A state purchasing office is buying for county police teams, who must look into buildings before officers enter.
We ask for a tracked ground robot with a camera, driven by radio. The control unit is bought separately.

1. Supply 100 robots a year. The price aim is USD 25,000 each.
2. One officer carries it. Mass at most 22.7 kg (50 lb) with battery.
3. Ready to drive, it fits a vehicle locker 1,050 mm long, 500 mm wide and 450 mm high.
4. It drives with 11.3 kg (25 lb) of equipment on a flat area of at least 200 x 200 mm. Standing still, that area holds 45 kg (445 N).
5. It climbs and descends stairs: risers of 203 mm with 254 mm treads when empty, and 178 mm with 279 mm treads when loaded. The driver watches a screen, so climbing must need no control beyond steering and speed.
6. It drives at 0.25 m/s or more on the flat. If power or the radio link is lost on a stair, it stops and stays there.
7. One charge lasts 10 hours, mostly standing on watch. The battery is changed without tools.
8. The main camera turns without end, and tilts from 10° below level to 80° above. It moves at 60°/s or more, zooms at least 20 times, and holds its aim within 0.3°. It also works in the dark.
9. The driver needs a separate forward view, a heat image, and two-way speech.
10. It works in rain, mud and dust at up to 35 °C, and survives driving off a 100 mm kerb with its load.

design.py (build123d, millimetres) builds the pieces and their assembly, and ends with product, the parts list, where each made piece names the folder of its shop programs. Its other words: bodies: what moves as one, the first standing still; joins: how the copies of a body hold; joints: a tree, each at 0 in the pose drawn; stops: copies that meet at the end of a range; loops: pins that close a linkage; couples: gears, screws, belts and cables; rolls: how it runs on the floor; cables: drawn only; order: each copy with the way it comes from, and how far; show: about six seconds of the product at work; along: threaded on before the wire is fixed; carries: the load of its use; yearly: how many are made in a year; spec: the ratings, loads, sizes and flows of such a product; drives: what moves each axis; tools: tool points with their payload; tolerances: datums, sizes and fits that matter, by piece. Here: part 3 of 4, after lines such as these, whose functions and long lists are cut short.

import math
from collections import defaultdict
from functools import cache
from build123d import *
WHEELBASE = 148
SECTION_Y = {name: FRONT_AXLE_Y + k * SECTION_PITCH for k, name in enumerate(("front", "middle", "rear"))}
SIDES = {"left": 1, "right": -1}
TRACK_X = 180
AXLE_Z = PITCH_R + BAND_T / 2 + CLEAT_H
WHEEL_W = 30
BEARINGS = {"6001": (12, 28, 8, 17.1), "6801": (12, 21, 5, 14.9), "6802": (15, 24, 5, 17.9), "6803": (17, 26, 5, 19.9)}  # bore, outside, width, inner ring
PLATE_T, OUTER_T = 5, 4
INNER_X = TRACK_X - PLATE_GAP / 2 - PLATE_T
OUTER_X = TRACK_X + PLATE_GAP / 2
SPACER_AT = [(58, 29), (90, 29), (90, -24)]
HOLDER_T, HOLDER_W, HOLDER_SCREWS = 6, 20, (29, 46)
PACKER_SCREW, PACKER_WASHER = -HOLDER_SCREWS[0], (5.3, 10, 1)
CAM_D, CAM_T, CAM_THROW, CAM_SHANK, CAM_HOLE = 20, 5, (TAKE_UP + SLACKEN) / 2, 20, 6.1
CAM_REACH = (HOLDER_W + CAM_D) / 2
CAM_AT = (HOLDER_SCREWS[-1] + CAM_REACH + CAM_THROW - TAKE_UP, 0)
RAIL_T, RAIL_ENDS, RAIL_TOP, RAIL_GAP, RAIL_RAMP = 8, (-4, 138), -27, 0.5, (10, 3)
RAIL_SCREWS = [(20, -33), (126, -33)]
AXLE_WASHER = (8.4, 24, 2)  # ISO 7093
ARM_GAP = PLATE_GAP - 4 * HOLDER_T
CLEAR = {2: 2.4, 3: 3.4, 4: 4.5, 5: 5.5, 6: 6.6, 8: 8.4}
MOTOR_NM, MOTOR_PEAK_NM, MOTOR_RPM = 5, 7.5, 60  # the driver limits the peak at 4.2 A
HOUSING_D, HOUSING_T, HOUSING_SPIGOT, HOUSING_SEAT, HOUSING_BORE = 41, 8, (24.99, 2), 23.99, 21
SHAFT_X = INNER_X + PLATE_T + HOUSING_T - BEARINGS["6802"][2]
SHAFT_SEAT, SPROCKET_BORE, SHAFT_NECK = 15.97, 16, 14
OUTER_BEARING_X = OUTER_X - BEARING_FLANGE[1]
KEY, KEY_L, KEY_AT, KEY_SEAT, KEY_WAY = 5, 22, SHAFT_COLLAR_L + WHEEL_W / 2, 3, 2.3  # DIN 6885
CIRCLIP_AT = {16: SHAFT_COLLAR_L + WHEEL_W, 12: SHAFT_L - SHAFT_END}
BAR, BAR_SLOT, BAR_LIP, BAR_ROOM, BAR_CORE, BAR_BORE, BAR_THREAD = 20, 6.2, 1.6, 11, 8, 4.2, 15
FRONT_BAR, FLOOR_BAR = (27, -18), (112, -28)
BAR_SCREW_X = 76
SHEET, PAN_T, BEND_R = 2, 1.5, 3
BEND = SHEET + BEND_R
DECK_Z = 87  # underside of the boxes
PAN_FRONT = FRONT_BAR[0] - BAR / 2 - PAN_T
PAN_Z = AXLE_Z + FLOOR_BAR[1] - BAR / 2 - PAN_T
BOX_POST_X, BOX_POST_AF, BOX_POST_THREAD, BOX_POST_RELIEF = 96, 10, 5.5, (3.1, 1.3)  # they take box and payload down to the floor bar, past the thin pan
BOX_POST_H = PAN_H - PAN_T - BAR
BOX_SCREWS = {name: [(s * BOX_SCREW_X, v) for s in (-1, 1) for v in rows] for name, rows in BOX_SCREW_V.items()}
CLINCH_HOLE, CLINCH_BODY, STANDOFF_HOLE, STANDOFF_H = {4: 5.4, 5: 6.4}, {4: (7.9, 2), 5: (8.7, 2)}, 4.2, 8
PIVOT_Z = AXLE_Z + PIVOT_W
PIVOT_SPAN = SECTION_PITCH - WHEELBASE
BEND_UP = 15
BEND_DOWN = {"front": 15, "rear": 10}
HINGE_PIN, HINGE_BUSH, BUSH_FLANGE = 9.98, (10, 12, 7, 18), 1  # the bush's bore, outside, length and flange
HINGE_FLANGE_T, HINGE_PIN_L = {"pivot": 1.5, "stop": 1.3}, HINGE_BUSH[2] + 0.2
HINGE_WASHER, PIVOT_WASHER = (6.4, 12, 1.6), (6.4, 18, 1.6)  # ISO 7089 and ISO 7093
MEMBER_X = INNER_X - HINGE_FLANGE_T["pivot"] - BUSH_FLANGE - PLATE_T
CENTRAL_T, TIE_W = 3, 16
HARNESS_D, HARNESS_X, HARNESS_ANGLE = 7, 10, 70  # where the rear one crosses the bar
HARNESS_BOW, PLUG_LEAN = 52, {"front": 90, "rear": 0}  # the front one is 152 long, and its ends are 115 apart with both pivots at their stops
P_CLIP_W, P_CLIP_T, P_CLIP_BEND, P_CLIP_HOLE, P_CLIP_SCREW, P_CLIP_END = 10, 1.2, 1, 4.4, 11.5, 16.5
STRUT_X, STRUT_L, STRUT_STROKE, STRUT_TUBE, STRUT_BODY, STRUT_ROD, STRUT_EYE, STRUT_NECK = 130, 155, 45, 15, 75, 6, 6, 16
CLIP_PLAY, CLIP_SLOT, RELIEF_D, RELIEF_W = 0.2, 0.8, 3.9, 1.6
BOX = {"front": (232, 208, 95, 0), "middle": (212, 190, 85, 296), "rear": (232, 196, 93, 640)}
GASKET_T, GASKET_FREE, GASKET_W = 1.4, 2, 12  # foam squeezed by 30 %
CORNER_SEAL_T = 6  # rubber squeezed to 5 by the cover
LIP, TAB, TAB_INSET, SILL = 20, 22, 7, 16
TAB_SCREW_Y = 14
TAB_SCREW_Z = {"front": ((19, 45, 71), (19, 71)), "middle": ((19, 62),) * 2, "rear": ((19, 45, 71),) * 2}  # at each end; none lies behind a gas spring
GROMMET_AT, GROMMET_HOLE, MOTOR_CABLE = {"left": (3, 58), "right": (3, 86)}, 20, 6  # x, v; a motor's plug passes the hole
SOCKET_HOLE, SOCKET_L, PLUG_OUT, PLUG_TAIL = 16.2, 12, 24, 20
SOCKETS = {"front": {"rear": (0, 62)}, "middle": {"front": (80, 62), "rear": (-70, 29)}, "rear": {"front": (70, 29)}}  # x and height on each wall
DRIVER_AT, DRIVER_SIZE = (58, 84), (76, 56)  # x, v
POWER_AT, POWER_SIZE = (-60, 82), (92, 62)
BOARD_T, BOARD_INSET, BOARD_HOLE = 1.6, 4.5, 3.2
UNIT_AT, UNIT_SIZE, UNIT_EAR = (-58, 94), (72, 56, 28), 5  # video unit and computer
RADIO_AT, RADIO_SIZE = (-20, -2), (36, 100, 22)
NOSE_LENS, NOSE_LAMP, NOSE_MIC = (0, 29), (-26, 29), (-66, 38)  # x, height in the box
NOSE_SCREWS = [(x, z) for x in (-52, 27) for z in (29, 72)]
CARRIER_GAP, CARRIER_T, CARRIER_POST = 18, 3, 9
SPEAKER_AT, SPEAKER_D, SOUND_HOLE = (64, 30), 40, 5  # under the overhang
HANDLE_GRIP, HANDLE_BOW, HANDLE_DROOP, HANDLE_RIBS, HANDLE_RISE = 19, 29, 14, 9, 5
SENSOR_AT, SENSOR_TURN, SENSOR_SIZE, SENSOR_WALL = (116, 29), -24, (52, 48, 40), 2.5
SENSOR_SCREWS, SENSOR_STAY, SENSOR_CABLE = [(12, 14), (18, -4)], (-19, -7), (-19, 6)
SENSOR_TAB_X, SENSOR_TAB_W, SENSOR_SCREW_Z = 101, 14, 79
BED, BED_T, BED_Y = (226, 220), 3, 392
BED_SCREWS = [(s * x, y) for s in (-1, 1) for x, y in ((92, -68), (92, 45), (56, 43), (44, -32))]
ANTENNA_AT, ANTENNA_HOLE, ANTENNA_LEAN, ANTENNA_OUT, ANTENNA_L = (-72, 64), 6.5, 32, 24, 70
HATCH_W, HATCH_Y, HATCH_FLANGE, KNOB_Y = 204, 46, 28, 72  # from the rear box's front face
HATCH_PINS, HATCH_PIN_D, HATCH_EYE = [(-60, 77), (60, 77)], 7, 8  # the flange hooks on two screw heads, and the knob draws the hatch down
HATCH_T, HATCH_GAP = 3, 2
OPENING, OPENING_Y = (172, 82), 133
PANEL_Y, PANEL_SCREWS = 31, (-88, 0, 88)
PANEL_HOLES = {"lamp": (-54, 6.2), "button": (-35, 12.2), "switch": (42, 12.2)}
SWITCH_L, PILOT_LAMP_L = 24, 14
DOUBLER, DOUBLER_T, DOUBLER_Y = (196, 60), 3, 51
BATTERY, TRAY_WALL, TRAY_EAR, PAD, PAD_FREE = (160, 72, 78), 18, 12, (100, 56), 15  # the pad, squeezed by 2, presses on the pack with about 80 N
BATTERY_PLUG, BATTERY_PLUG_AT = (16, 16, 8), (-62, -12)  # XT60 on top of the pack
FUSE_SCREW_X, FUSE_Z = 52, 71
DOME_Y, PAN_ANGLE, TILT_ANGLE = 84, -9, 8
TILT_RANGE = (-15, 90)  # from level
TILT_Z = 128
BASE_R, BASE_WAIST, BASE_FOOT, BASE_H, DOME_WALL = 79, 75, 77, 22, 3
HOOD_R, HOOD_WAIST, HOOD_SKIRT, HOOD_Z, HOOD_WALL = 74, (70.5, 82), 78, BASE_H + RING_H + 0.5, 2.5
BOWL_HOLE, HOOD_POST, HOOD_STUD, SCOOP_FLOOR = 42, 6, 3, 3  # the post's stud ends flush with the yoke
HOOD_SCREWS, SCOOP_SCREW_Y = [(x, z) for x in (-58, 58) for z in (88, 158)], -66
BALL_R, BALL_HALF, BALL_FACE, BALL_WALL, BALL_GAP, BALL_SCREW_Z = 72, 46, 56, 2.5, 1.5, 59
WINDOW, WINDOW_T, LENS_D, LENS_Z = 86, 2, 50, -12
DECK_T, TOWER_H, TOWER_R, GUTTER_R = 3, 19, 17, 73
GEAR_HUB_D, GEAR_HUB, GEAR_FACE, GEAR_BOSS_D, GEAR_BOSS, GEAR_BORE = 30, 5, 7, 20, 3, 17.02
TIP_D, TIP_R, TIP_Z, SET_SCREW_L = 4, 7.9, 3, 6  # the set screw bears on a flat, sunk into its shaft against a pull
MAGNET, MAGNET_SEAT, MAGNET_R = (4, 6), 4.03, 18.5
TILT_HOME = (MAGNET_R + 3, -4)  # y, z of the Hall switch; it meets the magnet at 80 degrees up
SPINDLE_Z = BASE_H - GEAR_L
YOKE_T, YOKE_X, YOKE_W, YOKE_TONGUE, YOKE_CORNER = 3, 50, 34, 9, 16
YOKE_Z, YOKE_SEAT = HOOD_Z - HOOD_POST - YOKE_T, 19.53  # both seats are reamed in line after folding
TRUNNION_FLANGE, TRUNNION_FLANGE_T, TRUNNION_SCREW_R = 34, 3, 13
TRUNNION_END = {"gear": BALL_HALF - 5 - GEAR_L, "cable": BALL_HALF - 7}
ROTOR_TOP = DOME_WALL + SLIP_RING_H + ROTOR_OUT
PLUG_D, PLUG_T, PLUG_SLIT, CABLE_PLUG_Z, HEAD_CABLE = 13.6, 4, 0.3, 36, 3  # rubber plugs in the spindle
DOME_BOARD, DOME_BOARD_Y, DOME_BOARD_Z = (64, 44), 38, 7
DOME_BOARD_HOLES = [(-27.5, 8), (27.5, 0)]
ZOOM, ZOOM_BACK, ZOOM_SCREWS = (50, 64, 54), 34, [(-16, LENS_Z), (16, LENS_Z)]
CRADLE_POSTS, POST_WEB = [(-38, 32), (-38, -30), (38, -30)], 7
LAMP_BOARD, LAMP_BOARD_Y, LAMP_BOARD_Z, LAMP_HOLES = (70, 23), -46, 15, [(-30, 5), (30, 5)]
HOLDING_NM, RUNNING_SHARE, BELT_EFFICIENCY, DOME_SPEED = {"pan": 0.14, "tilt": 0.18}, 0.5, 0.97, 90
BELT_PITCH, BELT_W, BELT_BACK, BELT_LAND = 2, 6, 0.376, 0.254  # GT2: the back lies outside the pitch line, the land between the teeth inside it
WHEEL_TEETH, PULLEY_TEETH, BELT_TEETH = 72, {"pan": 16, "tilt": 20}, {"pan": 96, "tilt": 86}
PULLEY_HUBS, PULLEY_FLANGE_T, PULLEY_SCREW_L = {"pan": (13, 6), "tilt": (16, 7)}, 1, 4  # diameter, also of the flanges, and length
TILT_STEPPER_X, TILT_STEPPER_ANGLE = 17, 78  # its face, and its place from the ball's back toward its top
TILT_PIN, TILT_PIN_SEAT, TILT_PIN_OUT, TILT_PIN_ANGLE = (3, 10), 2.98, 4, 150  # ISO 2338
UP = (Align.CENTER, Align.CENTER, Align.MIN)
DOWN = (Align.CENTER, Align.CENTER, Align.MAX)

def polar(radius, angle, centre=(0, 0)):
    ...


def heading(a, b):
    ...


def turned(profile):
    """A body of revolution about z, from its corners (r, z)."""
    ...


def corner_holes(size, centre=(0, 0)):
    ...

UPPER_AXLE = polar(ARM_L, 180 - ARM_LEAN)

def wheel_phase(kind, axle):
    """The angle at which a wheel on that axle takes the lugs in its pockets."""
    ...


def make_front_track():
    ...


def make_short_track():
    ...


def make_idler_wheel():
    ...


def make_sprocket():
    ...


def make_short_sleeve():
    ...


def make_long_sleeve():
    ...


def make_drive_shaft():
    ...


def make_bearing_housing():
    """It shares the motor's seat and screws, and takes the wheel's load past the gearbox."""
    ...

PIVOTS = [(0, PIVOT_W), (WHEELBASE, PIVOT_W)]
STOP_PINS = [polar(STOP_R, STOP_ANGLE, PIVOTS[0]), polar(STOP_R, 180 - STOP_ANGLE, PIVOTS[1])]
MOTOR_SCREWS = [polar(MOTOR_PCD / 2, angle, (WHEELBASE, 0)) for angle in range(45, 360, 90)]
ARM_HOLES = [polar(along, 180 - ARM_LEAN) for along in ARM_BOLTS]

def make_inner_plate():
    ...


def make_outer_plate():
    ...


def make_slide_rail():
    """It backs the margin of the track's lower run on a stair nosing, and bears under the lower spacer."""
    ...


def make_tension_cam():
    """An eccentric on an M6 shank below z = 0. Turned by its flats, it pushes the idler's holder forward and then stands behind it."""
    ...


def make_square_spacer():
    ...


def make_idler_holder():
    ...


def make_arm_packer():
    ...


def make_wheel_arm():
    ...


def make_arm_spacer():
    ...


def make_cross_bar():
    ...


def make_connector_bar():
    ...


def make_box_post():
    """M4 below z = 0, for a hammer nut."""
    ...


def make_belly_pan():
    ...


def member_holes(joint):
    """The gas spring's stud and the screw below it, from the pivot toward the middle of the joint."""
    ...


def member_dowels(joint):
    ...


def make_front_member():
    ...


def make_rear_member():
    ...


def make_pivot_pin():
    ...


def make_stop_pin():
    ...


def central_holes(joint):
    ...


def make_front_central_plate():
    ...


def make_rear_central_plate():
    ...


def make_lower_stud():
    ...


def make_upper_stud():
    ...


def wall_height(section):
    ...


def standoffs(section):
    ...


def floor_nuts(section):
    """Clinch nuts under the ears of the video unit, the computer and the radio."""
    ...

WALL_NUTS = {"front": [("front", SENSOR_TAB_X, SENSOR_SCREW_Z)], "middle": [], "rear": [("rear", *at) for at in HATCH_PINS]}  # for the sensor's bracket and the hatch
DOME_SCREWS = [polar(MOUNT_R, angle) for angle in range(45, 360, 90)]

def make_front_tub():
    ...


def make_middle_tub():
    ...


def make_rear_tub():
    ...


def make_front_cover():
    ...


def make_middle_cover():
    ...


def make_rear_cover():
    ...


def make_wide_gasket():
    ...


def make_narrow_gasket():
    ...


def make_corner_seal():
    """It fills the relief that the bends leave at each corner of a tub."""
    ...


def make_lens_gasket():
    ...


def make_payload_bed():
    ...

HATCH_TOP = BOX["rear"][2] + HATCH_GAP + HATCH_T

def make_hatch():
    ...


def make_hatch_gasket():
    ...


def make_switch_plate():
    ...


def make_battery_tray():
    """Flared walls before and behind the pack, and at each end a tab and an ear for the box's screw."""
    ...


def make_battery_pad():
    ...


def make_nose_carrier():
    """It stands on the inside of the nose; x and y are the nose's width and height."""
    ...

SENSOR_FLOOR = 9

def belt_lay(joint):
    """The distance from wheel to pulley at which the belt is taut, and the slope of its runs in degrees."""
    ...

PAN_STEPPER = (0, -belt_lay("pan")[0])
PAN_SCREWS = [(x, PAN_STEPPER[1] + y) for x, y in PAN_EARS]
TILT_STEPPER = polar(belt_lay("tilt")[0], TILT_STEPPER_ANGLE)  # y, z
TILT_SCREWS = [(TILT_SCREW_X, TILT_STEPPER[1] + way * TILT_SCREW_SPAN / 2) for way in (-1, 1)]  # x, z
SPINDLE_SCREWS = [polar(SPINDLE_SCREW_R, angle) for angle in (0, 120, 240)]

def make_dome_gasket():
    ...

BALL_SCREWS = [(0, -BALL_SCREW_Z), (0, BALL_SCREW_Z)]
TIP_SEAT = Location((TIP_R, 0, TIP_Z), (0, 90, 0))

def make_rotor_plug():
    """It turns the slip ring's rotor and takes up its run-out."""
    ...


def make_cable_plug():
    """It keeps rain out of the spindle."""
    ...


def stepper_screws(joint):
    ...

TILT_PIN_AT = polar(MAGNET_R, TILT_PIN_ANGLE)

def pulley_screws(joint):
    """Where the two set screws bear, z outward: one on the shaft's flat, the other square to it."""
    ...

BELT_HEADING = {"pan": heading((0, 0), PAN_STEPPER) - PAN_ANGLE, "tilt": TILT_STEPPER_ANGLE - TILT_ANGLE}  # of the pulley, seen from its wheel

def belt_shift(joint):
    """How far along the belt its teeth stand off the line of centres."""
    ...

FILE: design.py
def make_battery():
    with BuildPart() as pack:
        Box(*BATTERY, align=UP)
        fillet(pack.edges(), 4)
        with Locations((*BATTERY_PLUG_AT, BATTERY[2])):
            Box(*BATTERY_PLUG, align=UP)
        with Locations((-BATTERY_PLUG_AT[0], 0, BATTERY[2])):  # the lifting strap, lying flat
            Box(20, 60, 2, align=UP)
    return pack.part


def make_fuse_block():
    with BuildPart() as block:
        Box(2 * FUSE_SCREW_X + 12, 16, 8, align=UP)
        with GridLocations(22, 0, 4, 1):
            Box(17, 6, 14, align=UP)
        with Locations((-FUSE_SCREW_X, 0), (FUSE_SCREW_X, 0)):
            Hole(4 / 2)
    return block.part


def make_grommet():
    bore, neck, flange = MOTOR_CABLE / 2, GROMMET_HOLE / 2, GROMMET_HOLE / 2 + 2
    return turned([(bore, -1.5), (flange, -1.5), (flange, 0), (neck, 0), (neck, SHEET), (flange, SHEET), (flange, SHEET + 1.5), (bore, SHEET + 1.5)])


def make_panel_nut(d, across, high):
    with BuildPart() as nut:
        with BuildSketch():
            RegularPolygon(across / 2, 6, major_radius=False)
        extrude(amount=high)
        Hole(d / 2)
    return nut.part


def make_harness_socket():
    """Keyed socket with an M16 x 1 barrel; its flange lies on z = 0."""
    return turned([(0, -SOCKET_L), (6, -SOCKET_L), (6, -8), (8, -8), (8, 0), (10, 0), (10, 2), (7.5, 2), (7.5, 10), (0, 10)])


def make_harness_plug():
    """Right-angle plug with its coupling ring; the cable leaves along x."""
    body = turned([(7.5, 3), (9.5, 3), (9.5, 13), (7.5, 15), (7.5, PLUG_OUT + 5), (6, PLUG_OUT + 7), (0, PLUG_OUT + 7), (0, 10), (7.5, 10)])
    with BuildPart() as plug:
        add(body)
        with Locations(Location((0, 0, PLUG_OUT), (0, 90, 0))):
            Cylinder(5.5, PLUG_TAIL, align=UP)
    return plug.part


def make_antenna_socket():
    """SMA bulkhead socket, 1/4-36, fitted from inside."""
    return turned([(0, -12), (2.5, -12), (2.5, -4), (4.5, -4), (4.5, -SHEET), (3.175, -SHEET), (3.175, 10), (0, 10)])


def make_antenna():
    with BuildPart() as antenna:
        with Locations((0, 0, 4)):
            Cylinder(5, ANTENNA_OUT + 1, align=UP)
            Cylinder(3.175, 6, align=UP, mode=Mode.SUBTRACT)
        with Locations(Location((0, 0, ANTENNA_OUT), (-90, 0, 0))):
            Cone(4.5, 3.5, ANTENNA_L, align=UP)
        fillet(antenna.faces().sort_by(Axis.Y)[-1].edges(), 2)
    return antenna.part


def make_push_button():
    return turned([(0, -SWITCH_L), (5, -SWITCH_L), (5, -14), (6, -14), (6, 0), (7.5, 0), (7.5, 3), (6.5, 4), (4.5, 4), (4.5, 6), (0, 6)])


def make_power_switch():
    body = turned([(0, -SWITCH_L), (5, -SWITCH_L), (5, -14), (6, -14), (6, 0), (8, 0), (8, 2.5), (5.5, 3), (5.5, 7), (0, 7)])
    with BuildPart() as switch:
        add(body)
        with Locations(Location((0, 0, 5), (0, -35, 0))):
            Cone(1.8, 2.4, 10, align=UP)
    return switch.part


def make_pilot_lamp():
    return turned([(0, -PILOT_LAMP_L), (3, -PILOT_LAMP_L), (3, 0), (4, 0), (4, 1), (2.5, 2.5), (0, 3)])

def make_thumb_screw(length, collar):
    with BuildPart() as screw:
        with Locations((0, 0, collar)):
            Cylinder(8, 3.5, align=UP)
        with PolarLocations(8.3, 18):
            Cylinder(0.7, 40, mode=Mode.SUBTRACT)
        Cylinder(4, collar, align=UP)
        Cylinder(4 / 2, length, align=DOWN)
    return screw.part


def make_carry_handle():
    """Ribbed grip between two end caps, which lie on z = 0."""
    chord = BAR_SCREW_X - 14
    radius = (chord**2 + HANDLE_BOW**2) / (2 * HANDLE_BOW)
    half = math.degrees(math.asin(chord / radius))
    bow = Plane((0, HANDLE_RISE, HANDLE_GRIP / 2 + 1), x_dir=(1, 0, 0), z_dir=(0, *polar(1, 180 + HANDLE_DROOP)))
    centre = Location(bow) * Pos(0, HANDLE_BOW - radius)
    with BuildPart() as grip:
        with BuildSketch(Plane.XZ.rotated((0, 0, 90 - half))):
            with Locations((radius, 0)):
                Circle(HANDLE_GRIP / 2)
        revolve(axis=Axis.Z, revolution_arc=2 * half)
        with PolarLocations(radius + 1.5, HANDLE_RIBS, 90 - 0.7 * half, 1.4 * half, endpoint=True):
            Cylinder(HANDLE_GRIP / 2 + 0.3, 5, rotation=(90, 0, 0))
    with BuildPart() as handle:
        for way in (-1, 1):
            with BuildSketch(Plane.YZ.offset(way * (chord - 4))):
                with Locations((HANDLE_RISE, 12)):
                    RectangleRounded(26, 24, 5)
            with BuildSketch(Plane.YZ.offset(way * (BAR_SCREW_X + 9))):
                with Locations((HANDLE_RISE - 1, 5)):
                    RectangleRounded(22, 10, 3)
            loft()
        add(centre * grip.part)
        with Locations((-BAR_SCREW_X, 0, 24), (BAR_SCREW_X, 0, 24)):
            CounterBoreHole(CLEAR[4] / 2, 4.2, 24 - SHEET)
    return handle.part


# ---------------------------------------------------------------- where each copy stands, in the order of assembly

PLACES, BODIES = defaultdict(list), defaultdict(list, middle=[])
ORDER, LAST_STEPS, JOINS, JOINTS, STOPS, LOOPS, COUPLES, DRIVES, ROLLS = ([] for _ in range(9))
X, Y, Z = Vector(1, 0, 0), Vector(0, 1, 0), Vector(0, 0, 1)
FLIP = Rotation(180, 0, 0)

# Metric screws without a lock nut, set screws and studs get medium threadlocker, which the joins don't list


def numbers(vector):
    return [round(value, 4) for value in vector]


def axis_of(place, local=Z):
    return (place * Pos(local)).position - place.position


def copy_of(piece, body, place):
    PLACES[piece].append(place)
    BODIES[body].append(f"{piece}-{len(PLACES[piece])}")
    return BODIES[body][-1]


def put(steps, names, way=None, travel=30, **how):
    steps.append({"put": names, **({"from": numbers(way), "travel": travel} if way else {}), **how})


def fit(steps, piece, body, *places, way=None, travel=30, join=None, **how):
    """Copies of one piece; each comes along its own z unless a way is given. join: the copy that takes them, and how."""
    names, ways = [copy_of(piece, body, place) for place in places], defaultdict(list)
    for name, place in zip(names, places):
        ways[tuple(numbers(way or axis_of(place)))].append(name)
        if join:
            JOINS.append([name, *join])
    for direction, batch in ways.items():
        put(steps, batch, None if how or not steps else Vector(direction), travel, **how)
    return names[0] if len(names) == 1 else names


def group(steps, name, inside, way=None, travel=30, **how):
    steps.append({"group": name, "steps": inside})
    put(steps, ["@" + name], way, travel, **how)


def flat(side, x, thickness, y, z=AXLE_Z, way=1):
    """A plate that stands upright from x outward, with its own x along y."""
    return Location(Plane((side * (x + thickness / 2) - way * thickness / 2, y, z), x_dir=Y * way, z_dir=X * way))


def across(side, x, y, z, way=1, turn=0):
    """Own z outward (way 1) or inward, own x at that angle from +y toward +z."""
    return Location(Plane((side * x, y, z), x_dir=(0, *polar(1, turn)), z_dir=X * side * way))


def on_wall(section, wall, x, z, inward=0):
    """On the front or rear wall of a box, own z out of the box."""
    _, length, _, front = BOX[section]
    y, way = (front + inward, -1) if wall == "front" else (front + length - inward, 1)
    return Location(Plane((x, y, DECK_Z + z), x_dir=X * -way, z_dir=Y * way))


def hinge(name, on, moves, at, axis, **more):
    JOINTS.append({"name": name, "type": "hinge", "on": on, "moves": moves, "at": numbers(at), "axis": numbers(axis), **more})


def bearing(steps, size, place, way, inner_body, outer_body, seat=None, how="press", travel=25):
    rings = [copy_of(f"Bearing {size} inner ring", inner_body, place), copy_of(f"Bearing {size} outer ring", outer_body, place)]
    put(steps, rings, way, travel)
    if seat:
        JOINS.append([rings[1], seat, how])
    return rings[0]


def idler(steps, name, section, side, y, z, phase, sleeve_piece, driver, belt):
    """A wheel with its two bearings and its sleeve."""
    inside, place, width = [], across(side, TRACK_X, y, z, turn=phase), BEARINGS["6001"][2]
    wheel = fit(inside, "Idler wheel", name, place)
    inner = bearing(inside, "6001", place * Pos(0, 0, -WHEEL_W / 2), X * -side, section, name, wheel)
    sleeve = fit(inside, sleeve_piece, section, place, travel=45)
    outer = bearing(inside, "6001", place * Pos(0, 0, WHEEL_W / 2 - width), X * side, section, name, wheel)
    JOINS.extend([ring, sleeve, "press"] for ring in (inner, outer))
    group(steps, name + " unit", inside, X * -side, 100)
    hinge(name, section, name, place.position, X)
    COUPLES.append({"follows": name, "drive": driver[0], "between": [wheel, driver[1]], "belt": belt})


def fit_member(steps, section, hand, joint, end, stop):
    """A connector's member on the section's front (end 0) or rear (1) pivot, with its gas spring."""
    side, y0, way, body = SIDES[hand], SECTION_Y[section], 2 * end - 1, joint + " connector"
    y, (reach, high) = y0 + PIVOTS[end][0], member_holes(joint)[0]
    peak, foot = (y + way * reach, PIVOT_Z + high), (y0 + SPACER_AT[end][0], AXLE_Z + SPACER_AT[end][1])
    name, inside, inward = f"{section} {hand} {('fore', 'aft')[end]} spring", [], X * -side
    lever = fit(inside, joint.capitalize() + " member", body, flat(side, MEMBER_X, PLATE_T, y, PIVOT_Z, way))
    fit(inside, "Pivot bush", body, across(side, MEMBER_X + PLATE_T, y, PIVOT_Z), join=(lever, "press"))
    fit(inside, "Dowel", body, *[across(side, MEMBER_X, y + way * v, PIVOT_Z + w) for v, w in member_dowels(joint)], join=(lever, "press"))
    fit(inside, "Upper stud", body, across(side, MEMBER_X, *peak, -1))
    face, end_x = INNER_X + PLATE_T, INNER_X - HINGE_FLANGE_T["pivot"] - HINGE_PIN_L
    fit(steps, "Pivot pin", section, across(side, INNER_X, y, PIVOT_Z, -1))
    fit(steps, "Washer M6", section, across(side, face, y, PIVOT_Z))
    fit(steps, "Pivot screw", section, across(side, face + HINGE_WASHER[2], y, PIVOT_Z))
    group(steps, name + " member", inside, inward)
    fit(steps, "Pivot washer", section, across(side, end_x, y, PIVOT_Z, -1))
    fit(steps, "Lock nut M6", section, across(side, end_x - PIVOT_WASHER[2], y, PIVOT_Z, -1))
    top, bottom = (across(side, STRUT_X, *at, turn=heading(peak, foot)) for at in (peak, foot))
    spring = [copy_of(joint.capitalize() + " spring tube", name + " tube", top), copy_of(joint.capitalize() + " spring rod", name + " rod", bottom)]
    put(steps, spring, inward)
    for at, owner in ((peak, body), (foot, section)):
        fit(steps, "E-clip", owner, across(side, STRUT_X - STRUT_EYE / 2 - CLIP_PLAY - 0.05, *at, -1, 90), way=Z, travel=15)
    spare = STRUT_L - math.dist(peak, foot)
    hinge(name + " eye", body, name + " tube", top.position, X)
    JOINTS.append({"name": name, "type": "slide", "on": name + " tube", "moves": name + " rod", "at": numbers(bottom.position), "axis": numbers(axis_of(top, X)), "range": [round(spare - STRUT_STROKE, 1), round(spare, 1)]})
    LOOPS.append({"between": [name + " rod", section], "at": numbers(bottom.position), "axis": [1, 0, 0]})
    if side > 0:
        pivot = body if section == "middle" else section + " section"
        STOPS.extend({"joint": pivot, "at": limit, "between": [lever, stop]} for limit in (-BEND_DOWN[joint], BEND_UP))


SECTION_JOINTS = {"front": (None, "front"), "middle": ("front", "rear"), "rear": ("rear", None)}


def cam_angle():
    """Where the cam's disc lies against the round tail of the holder."""
    span = CAM_AT[0] - HOLDER_SCREWS[-1]
    return 180 - math.degrees(math.acos((span**2 + CAM_THROW**2 - CAM_REACH**2) / (2 * span * CAM_THROW)))


def fit_rail(steps, section, side, face, way):
    """On that face of a side plate, screwed on from the track's side."""
    y0 = SECTION_Y[section]
    fit(steps, "Slide rail", section, flat(side, min(face, face + way * RAIL_T), RAIL_T, y0), way=X * side * way)
    fit(steps, "Button screw M4x12", section, *[across(side, face + way * RAIL_T, y0 + v, AXLE_Z + w, way) for v, w in RAIL_SCREWS])


def side_frame(section, hand, drive):
    """The inner plate with all that is screwed to it."""
    side, y0, steps, front = SIDES[hand], SECTION_Y[section], [], section == "front"
    at = lambda x, point, way=1, turn=0: across(side, x, y0 + point[0], AXLE_Z + point[1], way, turn)
    face, outward, rear, inside = INNER_X + PLATE_T, X * side, (WHEELBASE, 0), []
    fit(steps, "Inner plate", section, flat(side, INNER_X, PLATE_T, y0))
    motor = [copy_of("Gear motor", section, at(INNER_X, rear, turn=180)), copy_of("Gear motor shaft", drive["name"], at(INNER_X, rear, turn=drive["phase"]))]
    put(steps, motor, -outward, 40)
    housing = fit(inside, "Bearing housing", section, at(face, rear))
    bearing(inside, "6802", at(SHAFT_X, rear), outward, drive["name"], section, housing)
    group(steps, drive["name"] + " bearing", inside, outward)
    fit(steps, "Motor screw", section, *[at(face + HOUSING_T, point) for point in MOTOR_SCREWS])
    DRIVES.append({"joint": drive["name"], "by": motor, "rated": MOTOR_NM, "peak": MOTOR_PEAK_NM, "speed": MOTOR_RPM * 6, "brake": True})
    fit_rail(steps, section, side, face, 1)
    fit(steps, "Tension cam", section, at(face, CAM_AT, turn=cam_angle()))
    fit(steps, "Washer M6", section, at(INNER_X, CAM_AT, -1))
    fit(steps, "Lock nut M6", section, at(INNER_X - HINGE_WASHER[2], CAM_AT, -1))
    fit(steps, "Arm packer" if front else "Idler holder", section, flat(side, face, HOLDER_T, y0), way=outward)
    if front:
        fit(steps, "Washer M5", section, at(INNER_X, (PACKER_SCREW, 0), -1))
        fit(steps, "Button screw M5x12", section, at(INNER_X - PACKER_WASHER[2], (PACKER_SCREW, 0), -1))
        fit(steps, "Wheel arm", section, flat(side, face + HOLDER_T, HOLDER_T, y0), way=outward)
    fit(steps, "Flange bolt M5x16" if front else "Flange bolt M5x10", section, *[at(INNER_X, (v, 0), -1) for v in HOLDER_SCREWS])
    for point, joint in zip(SPACER_AT, (*SECTION_JOINTS[section], None)):
        fit(steps, "Square spacer", section, at(TRACK_X, point))
        fit(steps, "Lower stud" if joint else "Hexagon bolt M5x16", section, at(INNER_X, point, -1))
    for end, joint in enumerate(SECTION_JOINTS[section]):
        if joint:
            fit(steps, "Stop pin", section, at(INNER_X, STOP_PINS[end], -1))
            fit(steps, "Washer M6", section, at(face, STOP_PINS[end]))
            fit(steps, "Stop screw", section, at(face + HINGE_WASHER[2], STOP_PINS[end]))
            stop = fit(steps, "Stop bush", section, at(INNER_X - HINGE_FLANGE_T["stop"] - BUSH_FLANGE, STOP_PINS[end]), way=-outward)  # its flange is shut in behind the member
            fit_member(steps, section, hand, joint, end, stop)
    return steps


def fit_track(steps, section, hand):
    side, y0, front = SIDES[hand], SECTION_Y[section], section == "front"
    at = lambda x, point, way=1, turn=0: across(side, x, y0 + point[0], AXLE_Z + point[1], way, turn)
    kind, name, rear, outward = "front" if front else "short", f"{section} {hand} track", (WHEELBASE, 0), X * side
    phase, washer = wheel_phase(kind, rear), AXLE_WASHER[2]
    arm_in, arm_out = TRACK_X - ARM_GAP / 2 - HOLDER_T, TRACK_X + ARM_GAP / 2 + HOLDER_T
    group(steps, name + " frame", side_frame(section, hand, {"name": name, "phase": phase}), outward, 160)
    fit(steps, "Bar screw", section, *[at(INNER_X + PLATE_T, point) for point in (FRONT_BAR, FLOOR_BAR)])

    shaft_place = at(SHAFT_X, rear, turn=phase)
    shaft = fit(steps, "Drive shaft", name, shaft_place)
    fit(steps, "Key", name, shaft_place * Rotation(0, 90, 0) * Pos(-KEY_AT, 0, SPROCKET_BORE / 2 - KEY_SEAT), travel=10)
    hinge(name, section, name, shaft_place.position, X)

    belt, cords = (copy_of(kind.capitalize() + piece, section, Location(Plane((side * TRACK_X, y0, AXLE_Z), x_dir=Y, z_dir=X))) for piece in (" track", " ply"))
    sprocket = copy_of("Sprocket", name, at(TRACK_X, rear, turn=phase))
    JOINS.append([belt, cords, "overmould"])
    ROLLS.append([name, sprocket])

    # The idlers are threaded on their bolts. The track is laid round them and the loose sprocket, so that its rib climbs no rim, and all slide on as one when the sections are joined.
    inside = []
    fit(inside, "Arm packer" if front else "Idler holder", section, flat(side, OUTER_X - HOLDER_T, HOLDER_T, y0))
    fit(inside, "Front axle bolt" if front else "Axle bolt", section, at(OUTER_X, (0, 0)), travel=100)
    if front:
        fit(inside, "Wheel arm", section, flat(side, arm_out - HOLDER_T, HOLDER_T, y0), way=-outward, travel=100)
        fit(inside, "Axle washer", section, at(arm_out, UPPER_AXLE))
        fit(inside, "Upper axle bolt", section, at(arm_out + washer, UPPER_AXLE), travel=70)
        fit(inside, "Arm bolt", section, *[at(arm_out, point) for point in ARM_HOLES], travel=60)
        fit(inside, "Arm spacer", section, *[at(TRACK_X, point) for point in ARM_HOLES], way=-outward, travel=60)
    for label, axle in (("idler", (0, 0)), ("upper wheel", UPPER_AXLE))[: 1 + front]:
        idler(inside, f"{section} {hand} {label}", section, side, y0 + axle[0], AXLE_Z + axle[1], wheel_phase(kind, axle), "Short sleeve" if front else "Long sleeve", (name, sprocket), belt)
    put(inside, [sprocket], -outward, 60)
    for strand in (cords, belt):  # cured as one
        put(inside, [strand], in_place="wound")
    group(LAST_STEPS, name + " unit", inside, outward, 100)
    fit(LAST_STEPS, "Circlip 16", name, shaft_place * Pos(0, 0, CIRCLIP_AT[16] + 0.1), join=(shaft, "press"))  # circlips spring onto their grooves' floors
    if front:
        fit(LAST_STEPS, "Lock nut M6", section, *[at(arm_in, point, -1) for point in ARM_HOLES], travel=12)
    for x, axle, travel in ((INNER_X, (0, 0), 35), (arm_in, UPPER_AXLE, 20))[: 1 + front]:
        fit(LAST_STEPS, "Axle washer", section, at(x, axle, -1), travel=travel)
        fit(LAST_STEPS, "Lock nut M8", section, at(x - washer, axle, -1), travel=travel)

    inside, face = [], OUTER_X + OUTER_T
    plate = fit(inside, "Outer plate", section, flat(side, OUTER_X, OUTER_T, y0))
    bearing(inside, "6801", at(OUTER_BEARING_X, rear), -outward, name, section, plate, "glue")
    fit_rail(inside, section, side, OUTER_X, -1)
    group(LAST_STEPS, name + " outer plate", inside, outward)  # the shaft locates it before its bolts are tightened
    fit(LAST_STEPS, "Circlip 12", name, shaft_place * Pos(0, 0, CIRCLIP_AT[12] + 0.1), join=(shaft, "press"))
    fit(LAST_STEPS, "Hexagon bolt M5x16", section, *[at(face, point) for point in SPACER_AT])
    fit(LAST_STEPS, "Flange bolt M5x16" if front else "Flange bolt M5x10", section, *[at(face, (v, 0)) for v in HOLDER_SCREWS])


def fit_frame(steps, section):
    y0 = SECTION_Y[section]
    pan = fit(steps, "Belly pan", section, Pos(0, y0, PAN_Z))
    fit(steps, "Clinch nut M5", section, *[Pos(x, y0 + v, DECK_Z - PAN_T) * FLIP for x, v in BOX_SCREWS[section]], travel=10, join=(pan, "press"))
    for (v, w), face in ((FRONT_BAR, Rotation(90, 0, 0)), (FLOOR_BAR, FLIP)):
        seats = [Pos(x, y0 + v, AXLE_Z + w) * face * Pos(0, 0, BAR / 2) for x in (-BAR_SCREW_X, BAR_SCREW_X)]
        fit(steps, "Cross bar", section, across(1, 0, y0 + v, AXLE_Z + w), travel=300)
        for seat, way in zip(seats, (-X, X)):
            fit(steps, "Hammer nut", section, seat * Pos(0, 0, -BAR_LIP), way=way, travel=90)
        if section == "front" and face != FLIP:
            fit(steps, "Carry handle", section, Pos(0, y0 + PAN_FRONT, AXLE_Z + w) * face)
            fit(steps, "Button screw M4x8", section, *[seat * Pos(0, 0, PAN_T + SHEET) for seat in seats])
        else:
            fit(steps, "Button screw M4x6", section, *[seat * Pos(0, 0, PAN_T) for seat in seats], travel=12)
    for hand, side in SIDES.items():
        foot = Pos(side * BOX_POST_X, y0 + FLOOR_BAR[0], DECK_Z - BOX_POST_H)
        fit(steps, "Hammer nut", section, foot * Pos(0, 0, -BAR_LIP), way=X * side, travel=70)
        fit_track(steps, section, hand)
        fit(steps, "Box post", section, foot)


def fit_board(steps, piece, section, centre, size):
    floor = Pos(0, SECTION_Y[section], DECK_Z)
    fit(steps, piece, section, floor * Pos(*centre, STANDOFF_H), travel=100)
    fit(steps, "Button screw M3x6", section, *[floor * Pos(*at, STANDOFF_H + BOARD_T) for at in corner_holes(size, centre)])


def fit_unit(steps, piece, section, centre, size, turn=0):
    place = Location((centre[0], SECTION_Y[section] + centre[1], DECK_Z + SHEET), turn)
    fit(steps, piece, section, place, path=[[0, 0, 2], [0, 20, 0], [0, 0, 100]] if turn else [[0, 0, 100]])
    fit(steps, "Button screw M4x6", section, *[place * Pos(0, way * (size[1] / 2 + UNIT_EAR), SHEET) for way in (-1, 1)])


def fit_tub(steps, section):
    inside, floor, (width, length, _, front) = [], Pos(0, SECTION_Y[section], DECK_Z), BOX[section]
    box = fit(inside, section.capitalize() + " tub", section, Pos(0, front, DECK_Z))
    fit(inside, "Standoff", section, *[floor * Pos(*at) for at in standoffs(section)], way=-Z, travel=15, join=(box, "press"))
    nuts = lambda *places, **how: fit(inside, "Clinch nut M4", section, *places, join=(box, "press"), **how)
    if floor_nuts(section):
        nuts(*[Pos(x, front + y, DECK_Z) * FLIP for x, y in floor_nuts(section)], travel=10)
    for side in SIDES.values():
        for y, way, heights in zip((TAB_SCREW_Y, length - TAB_SCREW_Y), (1, -1), TAB_SCREW_Z[section]):
            nuts(*[across(side, width / 2 - 2 * SHEET, front + y, DECK_Z + z, -1) for z in heights], path=[[-3 * side, 0, 0], [0, 20 * way, 0], [0, 0, 90]])
    for at in WALL_NUTS[section]:
        place = on_wall(section, *at, SHEET) * FLIP
        nuts(place, path=[numbers(axis_of(place) * 25), [0, 0, 30]])
    for side in SIDES.values():
        x = side * (width / 2 - SHEET - BEND + CORNER_SEAL_T / 2)
        corners = [Plane((x, front + y, DECK_Z + z), x_dir=Y * a, z_dir=X * a * b) for y, a in ((0, 1), (length, -1)) for z, b in ((0, 1), (wall_height(section), -1))]
        fit(inside, "Corner seal", section, *[Location(corner) * Pos(0, 0, -CORNER_SEAL_T / 2) for corner in corners], way=X * side, travel=10, join=(box, "glue"))
    group(steps, section + " tub", inside, Z, 110)  # the motors' leads are drawn up through its floor
    fit(steps, "Grommet", section, *[floor * Pos(*at) for at in GROMMET_AT.values()], travel=100)
    seats = [floor * Pos(*at, SHEET) for at in BOX_SCREWS[section]]
    if section == "rear":
        fit(steps, "Battery tray", section, Pos(0, front + OPENING_Y, DECK_Z + SHEET), path=[[0, 0, 40], [0, -10, 0], [0, 0, 60]])
        fit(steps, "Button screw M5x10", section, *[seat * Pos(0, 0, SHEET) for seat in seats[1::2]], travel=100)
    fit(steps, "Button screw M5x8", section, *(seats[::2] if section == "rear" else seats), travel=100)
    return box


def fill_tub(steps, section, box):
    _, length, _, front = BOX[section]
    fit_board(steps, "Driver board", section, DRIVER_AT, DRIVER_SIZE)
    if section == "front":
        fit_unit(steps, "Video unit", section, UNIT_AT, UNIT_SIZE)
        fit(steps, "Speaker", section, Pos(*SPEAKER_AT, DECK_Z + SHEET), path=[[0, 0, 20], [0, 30, 0], [0, 0, 90]], join=(box, "glue"))
        fit(steps, "Microphone", section, on_wall(section, "front", *NOSE_MIC, SHEET) * FLIP, join=(box, "glue"))
        inside, nose = [], on_wall(section, "front", 0, 0, SHEET)
        fit(steps, "Lens gasket", section, nose * Pos(*NOSE_LENS) * FLIP, join=(box, "glue"))
        fit(inside, "Nose carrier", section, nose)
        fit(inside, "Drive camera", section, nose * Pos(*NOSE_LENS, -CARRIER_GAP))
        fit(inside, "Camera screw", section, *[nose * Pos(NOSE_LENS[0] + x, NOSE_LENS[1], -CARRIER_GAP - CARRIER_T) * FLIP for x in (-9, 9)])
        fit(inside, "Head lamp", section, nose * Pos(*NOSE_LAMP))
        group(steps, "nose", inside, Y, 40)
        fit(steps, "Tapping screw 9.5", section, *[on_wall(section, "front", *at) for at in NOSE_SCREWS])
    elif section == "middle":
        fit_unit(steps, "Radio", section, RADIO_AT, RADIO_SIZE, 90)
        fit_unit(steps, "Computer", section, UNIT_AT, UNIT_SIZE)
        mast = on_wall(section, "front", *ANTENNA_AT)
        fit(steps, "Antenna socket", section, mast, way=Y)
        fit(steps, "Antenna nut", section, mast)
    else:
        fit_board(steps, "Power board", section, POWER_AT, POWER_SIZE)
        fit(steps, "Fuse block", section, on_wall(section, "front", 0, FUSE_Z, SHEET) * FLIP)
        fit(steps, "Button screw M4x8", section, *[on_wall(section, "front", way * FUSE_SCREW_X, FUSE_Z) for way in (-1, 1)])
    for wall, at in SOCKETS[section].items():
        fit(steps, "Harness socket", section, on_wall(section, wall, *at))
        nut = on_wall(section, wall, *at, SHEET) * FLIP
        fit(steps, "Socket nut", section, nut, path=[numbers(axis_of(nut) * 20), [0, 0, 90]])
    fit(steps, "Narrow gasket" if section == "middle" else "Wide gasket", section, *[Pos(0, front + y, DECK_Z + wall_height(section)) for y in (LIP - 1 - GASKET_W / 2, length + 1 - LIP + GASKET_W / 2)], join=(box, "glue"))


DOME = Pos(0, DOME_Y, DECK_Z + BOX["front"][2])
HEAD = DOME * Rotation(0, 0, PAN_ANGLE)
BALL = HEAD * Pos(0, 0, TILT_Z) * Rotation(-TILT_ANGLE, 0, 0)


def wheel_unit(body, place):
    inside = []
    wheel = fit(inside, "Belt wheel", body, place)
    fit(inside, "Magnet", body, place * Pos(0, -MAGNET_R, GEAR_HUB), way=-axis_of(place), travel=12, join=(wheel, "glue"))  # epoxy
    return wheel, inside


def gear_screw(steps, body, place):
    fit(steps, "Set screw M3", body, place * TIP_SEAT * Pos(0, 0, SET_SCREW_L), travel=12)


def stepper_unit(joint, body, mount, mount_place, place, wheel_place, hub):
    """A stepper on its mount, with its pulley in line with the wheel and in the belt's teeth. hub: 1 toward the stepper, -1 away from it."""
    inside, name, shaft = [], joint + " motor", axis_of(place)
    turn = 360 * belt_shift(joint) / (PULLEY_TEETH[joint] * BELT_PITCH)
    middle = belt_place(joint, wheel_place) * Location((belt_lay(joint)[0], 0), turn)
    shaft_place, pulley_place = (Location(Plane(at.position, x_dir=axis_of(middle, X), z_dir=shaft * way)) for at, way in ((place, 1), (middle, hub)))
    fit(inside, mount, body, mount_place)
    motor = [copy_of(joint.capitalize() + " stepper", body, place), copy_of(joint.capitalize() + " stepper shaft", name, shaft_place)]
    put(inside, motor, -shaft)
    fit(inside, "Button screw M3x5", body, *[place * Pos(*at, SHEET) for at in stepper_screws(joint)])
    pulley = fit(inside, joint.capitalize() + " pulley", name, pulley_place, way=shaft)
    fit(inside, "Pulley screw", name, *[pulley_place * tip * Pos(0, 0, PULLEY_SCREW_L) for tip in pulley_screws(joint)], travel=12)
    hinge(name, body, name, place.position, shaft)
    torque = round(HOLDING_NM[joint] * RUNNING_SHARE * WHEEL_TEETH / PULLEY_TEETH[joint] * BELT_EFFICIENCY, 1)
    DRIVES.append({"joint": joint, "by": motor, "rated": torque, "peak": torque, "speed": DOME_SPEED, "brake": False})
    return pulley, inside


def belt_place(joint, wheel_place):
    return wheel_place * Location((0, 0, GEAR_HUB + GEAR_FACE / 2), BELT_HEADING[joint])


def fit_belt(steps, joint, body, wheel_place):
    return fit(steps, joint.capitalize() + " belt", body, belt_place(joint, wheel_place), in_place="wound")


def clamp_mount(steps, body, seats):
    """The mount is drawn from the wheel with 20 N while its screws are tightened, with thread lock."""
    fit(steps, "Washer M4", body, *seats)
    fit(steps, "Button screw M4x8", body, *[seat * Pos(0, 0, 0.8) for seat in seats])


def fit_spindle(steps, ring, deck):
    """The upper bearing is pressed on the bare spindle, the lower one in the tower with the spindle's flange on the anvil.
    The ram bears on the inner rings and the outer rings slide into their glue, so that the balls take no force."""
    inside = []
    spindle = fit(inside, "Pan spindle", "hood", HEAD * Pos(0, 0, SPINDLE_Z))
    upper = bearing(inside, "6803", deck * Pos(0, 0, TOWER_H - BEARINGS["6803"][2]), -Z, "hood", "front", ring, "glue", travel=40)
    group(steps, "pan spindle", inside, Z, 60)
    lower = bearing(steps, "6803", deck, -Z, "hood", "front", ring, "glue")
    JOINS.extend([inner, spindle, "press"] for inner in (upper, lower))
    return spindle


def fit_yoke(steps):
    fit(steps, "Yoke", "hood", HEAD * Pos(0, 0, YOKE_Z))
    fit(steps, "Button screw M3x8", "hood", *[HEAD * Pos(*at, YOKE_Z + YOKE_T) for at in SPINDLE_SCREWS])
    fit(steps, "Hood post", "hood", HEAD * Pos(0, SCOOP_SCREW_Y, YOKE_Z + YOKE_T))


def fit_head(steps):
    """Ball and hood are built on the standing yoke. The rotor's leads go up the spindle and through the hollow trunnion, and are plugged on before the ball is shut."""
    inside, cradle, back = [], [], axis_of(BALL, Y)
    facing = lambda y, x=0, z=0: BALL * Pos(x, y, z) * Rotation(90, 0, 0)
    tilt_axis = lambda way, x: HEAD * Location(Plane((way * x, 0, TILT_Z), x_dir=Y, z_dir=X * way))
    shell = fit(inside, "Front shell", "ball", BALL)
    rings = [bearing(inside, "6803", tilt_axis(way, BALL_HALF - BEARINGS["6803"][2]), axis_of(HEAD, X) * way, "hood", "ball", shell, "glue") for way in (1, -1)]
    fit(inside, "Lamp window", "ball", facing(WINDOW_T - BALL_FACE), join=(shell, "glue"))
    fit(inside, "Lens glass", "ball", facing(WINDOW_T + 1 - BALL_FACE, 0, LENS_Z), join=(shell, "glue"))
    fit(inside, "Lamp board", "ball", facing(LAMP_BOARD_Y + BOARD_T, 0, LAMP_BOARD_Z), path=[numbers(back * 4), numbers(axis_of(BALL) * -12), numbers(back * 110)])
    fit(inside, "Tapping screw 8", "ball", *[facing(LAMP_BOARD_Y + BOARD_T, x, LAMP_BOARD_Z + z) * FLIP for x, z in LAMP_HOLES])
    fit(inside, "Ball seal", "ball", BALL, way=back, travel=50, join=(shell, "glue"))
    group(steps, "ball front", inside, -back, 100)

    gear_place = tilt_axis(1, TRUNNION_END["gear"])
    wheel, unit = wheel_unit("hood", gear_place)
    fit(unit, "Tilt stop pin", "hood", gear_place * Pos(*TILT_PIN_AT, GEAR_HUB + GEAR_FACE + TILT_PIN_OUT - TILT_PIN[1]), travel=12, join=(wheel, "press"))
    group(steps, "tilt wheel", unit, path=[numbers(axis_of(HEAD, X) * -4), numbers(back * 90)])
    for kind, way, join in (("gear", 1, (rings[0], "glue")), ("cable", -1, None)):
        fit(steps, kind.capitalize() + " trunnion", "hood", tilt_axis(way, TRUNNION_END[kind]), travel=40, join=join)
        fit(steps, "Button screw M3x6", "hood", *[tilt_axis(way, YOKE_X + YOKE_T + TRUNNION_FLANGE_T) * Pos(0, s * TRUNNION_SCREW_R) for s in (-1, 1)])
    gear_screw(steps, "hood", gear_place)
    fit(steps, "Cable bush", "hood", tilt_axis(-1, YOKE_X + YOKE_T + TRUNNION_FLANGE_T), join=("Cable trunnion-1", "press"))
    belt = fit_belt(steps, "tilt", "ball", gear_place)

    carrier = fit(cradle, "Camera cradle", "ball", BALL)
    fit(cradle, "Clinch nut M4", "ball", *[facing(ZOOM_BACK, *at) for at in TILT_SCREWS], travel=10, join=(carrier, "press"))
    block = fit(cradle, "Zoom block", "ball", BALL, way=-back, travel=80)
    fit(cradle, "Button screw M3x6", "ball", *[facing(ZOOM_BACK + SHEET, *at) * FLIP for at in ZOOM_SCREWS])
    fit(cradle, "Home sensor", "ball", BALL * Location(Plane((ZOOM[0] / 2, *TILT_HOME), x_dir=Y, z_dir=X)), join=(block, "glue"))
    motor = BALL * Location(Plane((TILT_STEPPER_X, *TILT_STEPPER), x_dir=Y, z_dir=X))
    pulley, unit = stepper_unit("tilt", "ball", "Tilt motor bracket", BALL, motor, gear_place, 1)
    group(cradle, "tilt drive", unit, axis_of(BALL), 50)
    clamp_mount(cradle, "ball", [facing(ZOOM_BACK + 2 * SHEET, *at) * FLIP for at in TILT_SCREWS])
    group(steps, "camera", cradle, back, 110)  # with the bracket slid toward the wheel; the belt is then hooked over the pulley and tightened
    fit(steps, "Tapping screw 9.5", "ball", *[facing(ZOOM_BACK + SHEET, *at) * FLIP for at in CRADLE_POSTS])
    fit(steps, "Rear shell", "ball", BALL * Rotation(0, 0, 180), path=[numbers(back * 4), numbers(axis_of(HEAD, Y) * 100 + Z * 3)])
    fit(steps, "Tapping screw 13", "ball", *[facing(-4, *at) for at in BALL_SCREWS], travel=60)
    COUPLES.append({"follows": "tilt motor", "drive": "tilt", "ratio": WHEEL_TEETH / PULLEY_TEETH["tilt"], "between": [pulley, wheel], "belt": belt})

    fit(steps, "Front hood", "hood", HEAD, way=-axis_of(HEAD, Y), travel=100)
    fit(steps, "Button screw M3x6", "hood", HEAD * Pos(0, SCOOP_SCREW_Y, HOOD_Z + SCOOP_FLOOR), travel=22)
    fit(steps, "Rear hood", "hood", HEAD * Rotation(0, 0, 180), way=axis_of(HEAD, Y), travel=100)
    fit(steps, "Tapping screw 13", "hood", *[HEAD * Pos(x, -4, z) * Rotation(90, 0, 0) for x, z in HOOD_SCREWS], travel=70)
    hinge("tilt", "hood", "ball", BALL.position, -axis_of(HEAD, X), range=[limit - TILT_ANGLE for limit in TILT_RANGE])

def fit_dome(steps):
    base, turret, deck = [], [], DOME * Pos(0, 0, BASE_H)
    cup = fit(base, "Dome base", "front", DOME)
    fit(base, "Dome gasket", "front", DOME * Pos(0, 0, GASKET_T) * FLIP, join=(cup, "glue"))
    stator, rotor = copy_of("Slip ring", "front", DOME * Pos(0, 0, DOME_WALL)), copy_of("Slip ring rotor", "hood", DOME * Pos(0, 0, ROTOR_TOP) * FLIP)
    put(base, [stator, rotor], Z)
    fit(base, "Dome board", "front", DOME * Pos(0, DOME_BOARD_Y, DOME_BOARD_Z))
    fit(base, "Tapping screw 8", "front", *[DOME * Pos(x, DOME_BOARD_Y + y, DOME_BOARD_Z + BOARD_T) for x, y in DOME_BOARD_HOLES])
    group(steps, "dome base", base, Z)

    ring = fit(turret, "Dome ring", "front", deck)
    fit(turret, "Insert", "front", *[deck * Pos(*at) * FLIP for at in DOME_SCREWS + [(*at, SHEET) for at in PAN_SCREWS]], join=(ring, "press"))  # melted in
    spindle = fit_spindle(turret, ring, deck)
    fit_yoke(turret)
    JOINS.extend([[stator, cup, "glue"], [rotor, "Rotor plug-1", "press"]])
    gear_place = HEAD * Pos(0, 0, SPINDLE_Z)
    wheel, unit = wheel_unit("hood", gear_place)
    group(turret, "pan wheel", unit, -Z)
    gear_screw(turret, "hood", gear_place)
    mount = deck * Pos(*PAN_STEPPER)
    pulley, unit = stepper_unit("pan", "front", "Pan motor plate", mount, mount * Pos(0, 0, SHEET) * FLIP, gear_place, -1)
    group(turret, "pan drive", unit, -Z)
    belt = fit_belt(turret, "pan", "front", gear_place)
    clamp_mount(turret, "front", [deck * Pos(*at) * FLIP for at in PAN_SCREWS])
    group(steps, "turret", turret, Z, 50)
    fit(steps, "Dome screw", "front", *[DOME * Pos(*at, -SHEET) * FLIP for at in DOME_SCREWS], travel=40)
    for piece, z in (("Rotor plug", ROTOR_TOP - PLUG_T), ("Cable plug", CABLE_PLUG_Z)):
        fit(steps, piece, "hood", HEAD * Pos(0, 0, z), join=(spindle, "press"))
    fit_head(steps)
    JOINTS.insert(0, {"name": "pan", "type": "hinge", "on": "front", "moves": "hood", "at": numbers(DOME.position), "axis": [0, 0, 1]})
    COUPLES.append({"follows": "pan motor", "drive": "pan", "ratio": -WHEEL_TEETH / PULLEY_TEETH["pan"], "between": [pulley, wheel], "belt": belt})


def fitted_cover(section):
    steps, (_, _, height, front) = [], BOX[section]
    top = Pos(0, front, DECK_Z + height)
    lid = fit(steps, section.capitalize() + " cover", section, Pos(0, front, DECK_Z))
    if section == "front":
        fit_dome(steps)
        fit_sensor(steps)
    elif section == "middle":
        fit(steps, "Clinch nut M5", section, *[Pos(x, BED_Y + y, DECK_Z + height - SHEET) * FLIP for x, y in BED_SCREWS], travel=90, join=(lid, "press"))
        fit(steps, "Payload bed", section, Pos(0, BED_Y, DECK_Z + height))
        fit(steps, "Countersunk screw M5x8", section, *[Pos(x, BED_Y + y, DECK_Z + height + BED_T) for x, y in BED_SCREWS])
    else:
        plate = fit(steps, "Switch plate", section, top * Pos(0, 0, -SHEET - DOUBLER_T), way=-Z)
        fit(steps, "Clinch nut M4", section, top * Pos(0, KNOB_Y, -SHEET - DOUBLER_T) * FLIP, join=(plate, "press"))
        fit(steps, "Button screw M3x5", section, *[top * Pos(x, PANEL_Y) for x in PANEL_SCREWS])
        for piece, hole, nut in (("Pilot lamp", "lamp", "Lamp nut"), ("Stop button", "button", "Switch nut"), ("Power switch", "switch", "Switch nut")):
            place = top * Pos(PANEL_HOLES[hole][0], PANEL_Y)
            fit(steps, piece, section, place)
            fit(steps, nut, section, place * Pos(0, 0, -SHEET - DOUBLER_T) * FLIP)
        fit(steps, "Hatch gasket", section, top, join=(lid, "glue"))
        fit(steps, "Hatch stop", section, top * Pos(0, KNOB_Y), join=(lid, "glue"))
    return steps


SENSOR = Pos(0, 0, DECK_Z + BOX["front"][2] + SHEET) * Location(SENSOR_AT, SENSOR_TURN)


def fit_sensor(steps):
    inside = []
    housing = fit(inside, "Sensor housing", "front", SENSOR)
    fit(inside, "Thermal core", "front", SENSOR * Pos(0, 0, SENSOR_FLOOR), way=-axis_of(SENSOR, Y), travel=50, join=(housing, "glue"))
    fit(inside, "Sensor window", "front", SENSOR * Pos(0, 1 - SENSOR_SIZE[1] / 2, SENSOR_SIZE[2] / 2) * Rotation(90, 0, 0), join=(housing, "glue"))
    fit(inside, "Sensor bracket", "front", Pos(0, 0, DECK_Z + BOX["front"][2]), way=-Z)
    fit(inside, "Tapping screw 9.5", "front", *[SENSOR * Pos(*at, -SHEET) * FLIP for at in SENSOR_SCREWS])
    group(steps, "thermal camera", inside, Z)
    fit(steps, "Tapping screw 13", "front", SENSOR * Pos(*SENSOR_STAY, -2 * SHEET) * FLIP)


def fit_battery(steps):
    box, inside = Pos(0, BOX["rear"][3], DECK_Z), []
    fit(steps, "Battery", "rear", box * Pos(0, OPENING_Y, 2 * SHEET), travel=110)
    hatch = fit(inside, "Hatch", "rear", box)
    fit(inside, "Battery pad", "rear", box * Pos(0, OPENING_Y, HATCH_TOP - HATCH_T), way=-Z, join=(hatch, "glue"))
    fit(steps, "Hatch screw", "rear", *[on_wall("rear", "rear", *at) for at in HATCH_PINS])
    heel = on_wall("rear", "rear", 0, HATCH_TOP - HATCH_FLANGE - HATCH_T).position
    group(steps, "hatch", inside, turn={"at": numbers(heel), "axis": [-1, 0, 0], "angle": 4}, path=[[0, 5, 0], [0, 0, 40]])
    fit(steps, "Hatch knob", "rear", box * Pos(0, KNOB_Y, HATCH_TOP))


def built_section(section):
    steps, (width, length, _, front) = [], BOX[section]
    fit_frame(steps, section)
    fill_tub(steps, section, fit_tub(steps, section))
    group(steps, section + " cover", fitted_cover(section), Z, 110)  # its laps, and the screws through a box, get a film of non-setting sealant, which isn't drawn
    for side in SIDES.values():
        for y, way, heights, joint in zip((TAB_SCREW_Y, length - TAB_SCREW_Y), (-1, 1), TAB_SCREW_Z[section], SECTION_JOINTS[section]):
            for z in heights:  # hexagon heads, so that a spanner reaches those behind a pivot or a spring from the section's end
                behind = joint and (z == heights[0] or section == "middle")
                fit(steps, "Cover screw", section, across(side, width / 2, front + y, DECK_Z + z), path=[[7 * side, 0, 0], [0, 130 * way, 0]] if behind else [[30 * side, 0, 0]])
    if section == "front":
        fit(steps, "Sensor screw", section, on_wall(section, "front", SENSOR_TAB_X, SENSOR_SCREW_Z, -SHEET))
    return steps


def joint_y(joint):
    return (SECTION_Y[joint] + SECTION_Y["middle"] + WHEELBASE) / 2


CLIP_SEAT = Pos(HARNESS_X, joint_y("rear"), PIVOT_Z + TIE_W + BAR / 2)  # on top of the rear connector's bar, at the screw of the harness's clip
CLIP = CLIP_SEAT * Rotation(0, 0, HARNESS_ANGLE - 90) * Pos(-P_CLIP_SCREW, 0)


def fit_connector(steps, joint):
    body, middle, legs = joint + " connector", joint_y(joint), 2 * P_CLIP_T + 0.2
    tie, *holes = [(middle + v, PIVOT_Z + w) for v, w in central_holes(joint)]
    fit(steps, "Connector bar", body, across(1, 0, *tie), way=-Z, travel=60)
    if joint == "rear":
        fit(steps, "Hammer nut", body, CLIP_SEAT * Pos(0, 0, -BAR_LIP), way=X, travel=160)
        fit(steps, "Harness clip", body, CLIP)
        fit(steps, "Washer M4", body, CLIP_SEAT * Pos(0, 0, legs))
        fit(steps, "Button screw M4x8", body, CLIP_SEAT * Pos(0, 0, legs + 0.8))
    for side in SIDES.values():
        face = MEMBER_X + PLATE_T + CENTRAL_T
        fit(steps, joint.capitalize() + " central plate", body, flat(side, face - CENTRAL_T, CENTRAL_T, middle, PIVOT_Z), way=X * side)
        fit(steps, "Bar screw", body, across(side, face, *tie))
        fit(steps, "Button screw M5x8", body, *[across(side, face, *at) for at in holes[::3]])
        fit(steps, "Lock nut M5", body, *[across(side, face, *at) for at in holes[1:3]])
    way = -1 if joint == "front" else 1
    # The ground bends these pivots, against the gas springs; they bend down only over a crest.
    for name, on, moves, reach in ((joint + " section", body, joint, way), (body, "middle", body, -way)):
        JOINTS.insert(0, {"name": name, "type": "hinge", "on": on, "moves": moves, "at": [0, middle + reach * PIVOT_SPAN / 2, PIVOT_Z], "axis": [way, 0, 0], "range": [-BEND_DOWN[joint], BEND_UP], "holds_by": "load"})


def plug_place(section, wall):
    """Each plug's cable leaves upward at the front joint, and toward the middle of the robot at the rear one."""
    lean = PLUG_LEAN[SECTION_JOINTS[section][wall == "rear"]]
    return on_wall(section, wall, *SOCKETS[section][wall]) * Rotation(0, 0, 180 - lean)


def build_robot():
    group(ORDER, "middle section", built_section("middle"))
    for joint, way in (("front", -Y), ("rear", Y)):
        group(ORDER, joint + " section", built_section(joint), way, 100)
        fit_connector(ORDER, joint)
    ORDER.extend(LAST_STEPS)
    for section, walls in SOCKETS.items():
        for wall in walls:
            fit(ORDER, "Harness plug", section, plug_place(section, wall), path=[numbers(axis_of(plug_place(section, wall)) * 15), [0, 0, 90]])
    fit(ORDER, "Antenna", "middle", on_wall("middle", "front", *ANTENNA_AT) * Rotation(0, 0, -ANTENNA_LEAN), travel=10)
    fit_battery(ORDER)


build_robot()


def copies(piece, shape):
    return [place * shape for place in PLACES[piece]]


if __name__ == "__main__":
    assembly = Compound(children=[
        *copies("Front track", make_front_track()),  # Front track
        *copies("Short track", make_short_track()),  # Short track
        *copies("Sprocket", make_sprocket()),  # Sprocket
        *copies("Idler wheel", make_idler_wheel()),  # Idler wheel
        *copies("Short sleeve", make_short_sleeve()),  # Short sleeve
        *copies("Long sleeve", make_long_sleeve()),  # Long sleeve
        *copies("Drive shaft", make_drive_shaft()),  # Drive shaft
        *copies("Bearing housing", make_bearing_housing()),  # Bearing housing
        *copies("Inner plate", make_inner_plate()),  # Inner plate
        *copies("Outer plate", make_outer_plate()),  # Outer plate
        *copies("Slide rail", make_slide_rail()),  # Slide rail
        *copies("Tension cam", make_tension_cam()),  # Tension cam
        *copies("Square spacer", make_square_spacer()),  # Square spacer
        *copies("Idler holder", make_idler_holder()),  # Idler holder
        *copies("Arm packer", make_arm_packer()),  # Arm packer
        *copies("Wheel arm", make_wheel_arm()),  # Wheel arm
        *copies("Arm spacer", make_arm_spacer()),  # Arm spacer
        *copies("Cross bar", make_cross_bar()),  # Cross bar
        *copies("Connector bar", make_connector_bar()),  # Connector bar
        *copies("Belly pan", make_belly_pan()),  # Belly pan
        *copies("Box post", make_box_post()),  # Box post
        *copies("Front member", make_front_member()),  # Front member
        *copies("Front central plate", make_front_central_plate()),  # Front central plate
        *copies("Rear member", make_rear_member()),  # Rear member
        *copies("Rear central plate", make_rear_central_plate()),  # Rear central plate
        *copies("Pivot pin", make_pivot_pin()),  # Pivot pin
        *copies("Stop pin", make_stop_pin()),  # Stop pin
        *copies("Lower stud", make_lower_stud()),  # Lower stud
        *copies("Upper stud", make_upper_stud()),  # Upper stud
        *copies("Corner seal", make_corner_seal()),  # Corner seal
        *copies("Rotor plug", make_rotor_plug()),  # Rotor plug
        *copies("Cable plug", make_cable_plug()),  # Cable plug
        *copies("Front tub", make_front_tub()),  # Front tub
        *copies("Front cover", make_front_cover()),  # Front cover
        *copies("Middle tub", make_middle_tub()),  # Middle tub
        *copies("Middle cover", make_middle_cover()),  # Middle cover
        *copies("Rear tub", make_rear_tub()),  # Rear tub
        *copies("Rear cover", make_rear_cover()),  # Rear cover
        *copies("Wide gasket", make_wide_gasket()),  # Wide gasket
        *copies("Narrow gasket", make_narrow_gasket()),  # Narrow gasket
        *copies("Lens gasket", make_lens_gasket()),  # Lens gasket
        *copies("Dome gasket", make_dome_gasket()),  # Dome gasket
        *copies("Payload bed", make_payload_bed()),  # Payload bed
        *copies("Hatch", make_hatch()),  # Hatch
        *copies("Hatch gasket", make_hatch_gasket()),  # Hatch gasket
        *copies("Switch plate", make_switch_plate()),  # Switch plate
        *copies("Battery tray", make_battery_tray()),  # Battery tray
        *copies("Battery pad", make_battery_pad()),  # Battery pad
        *copies("Nose carrier", make_nose_carrier()),  # Nose carrier
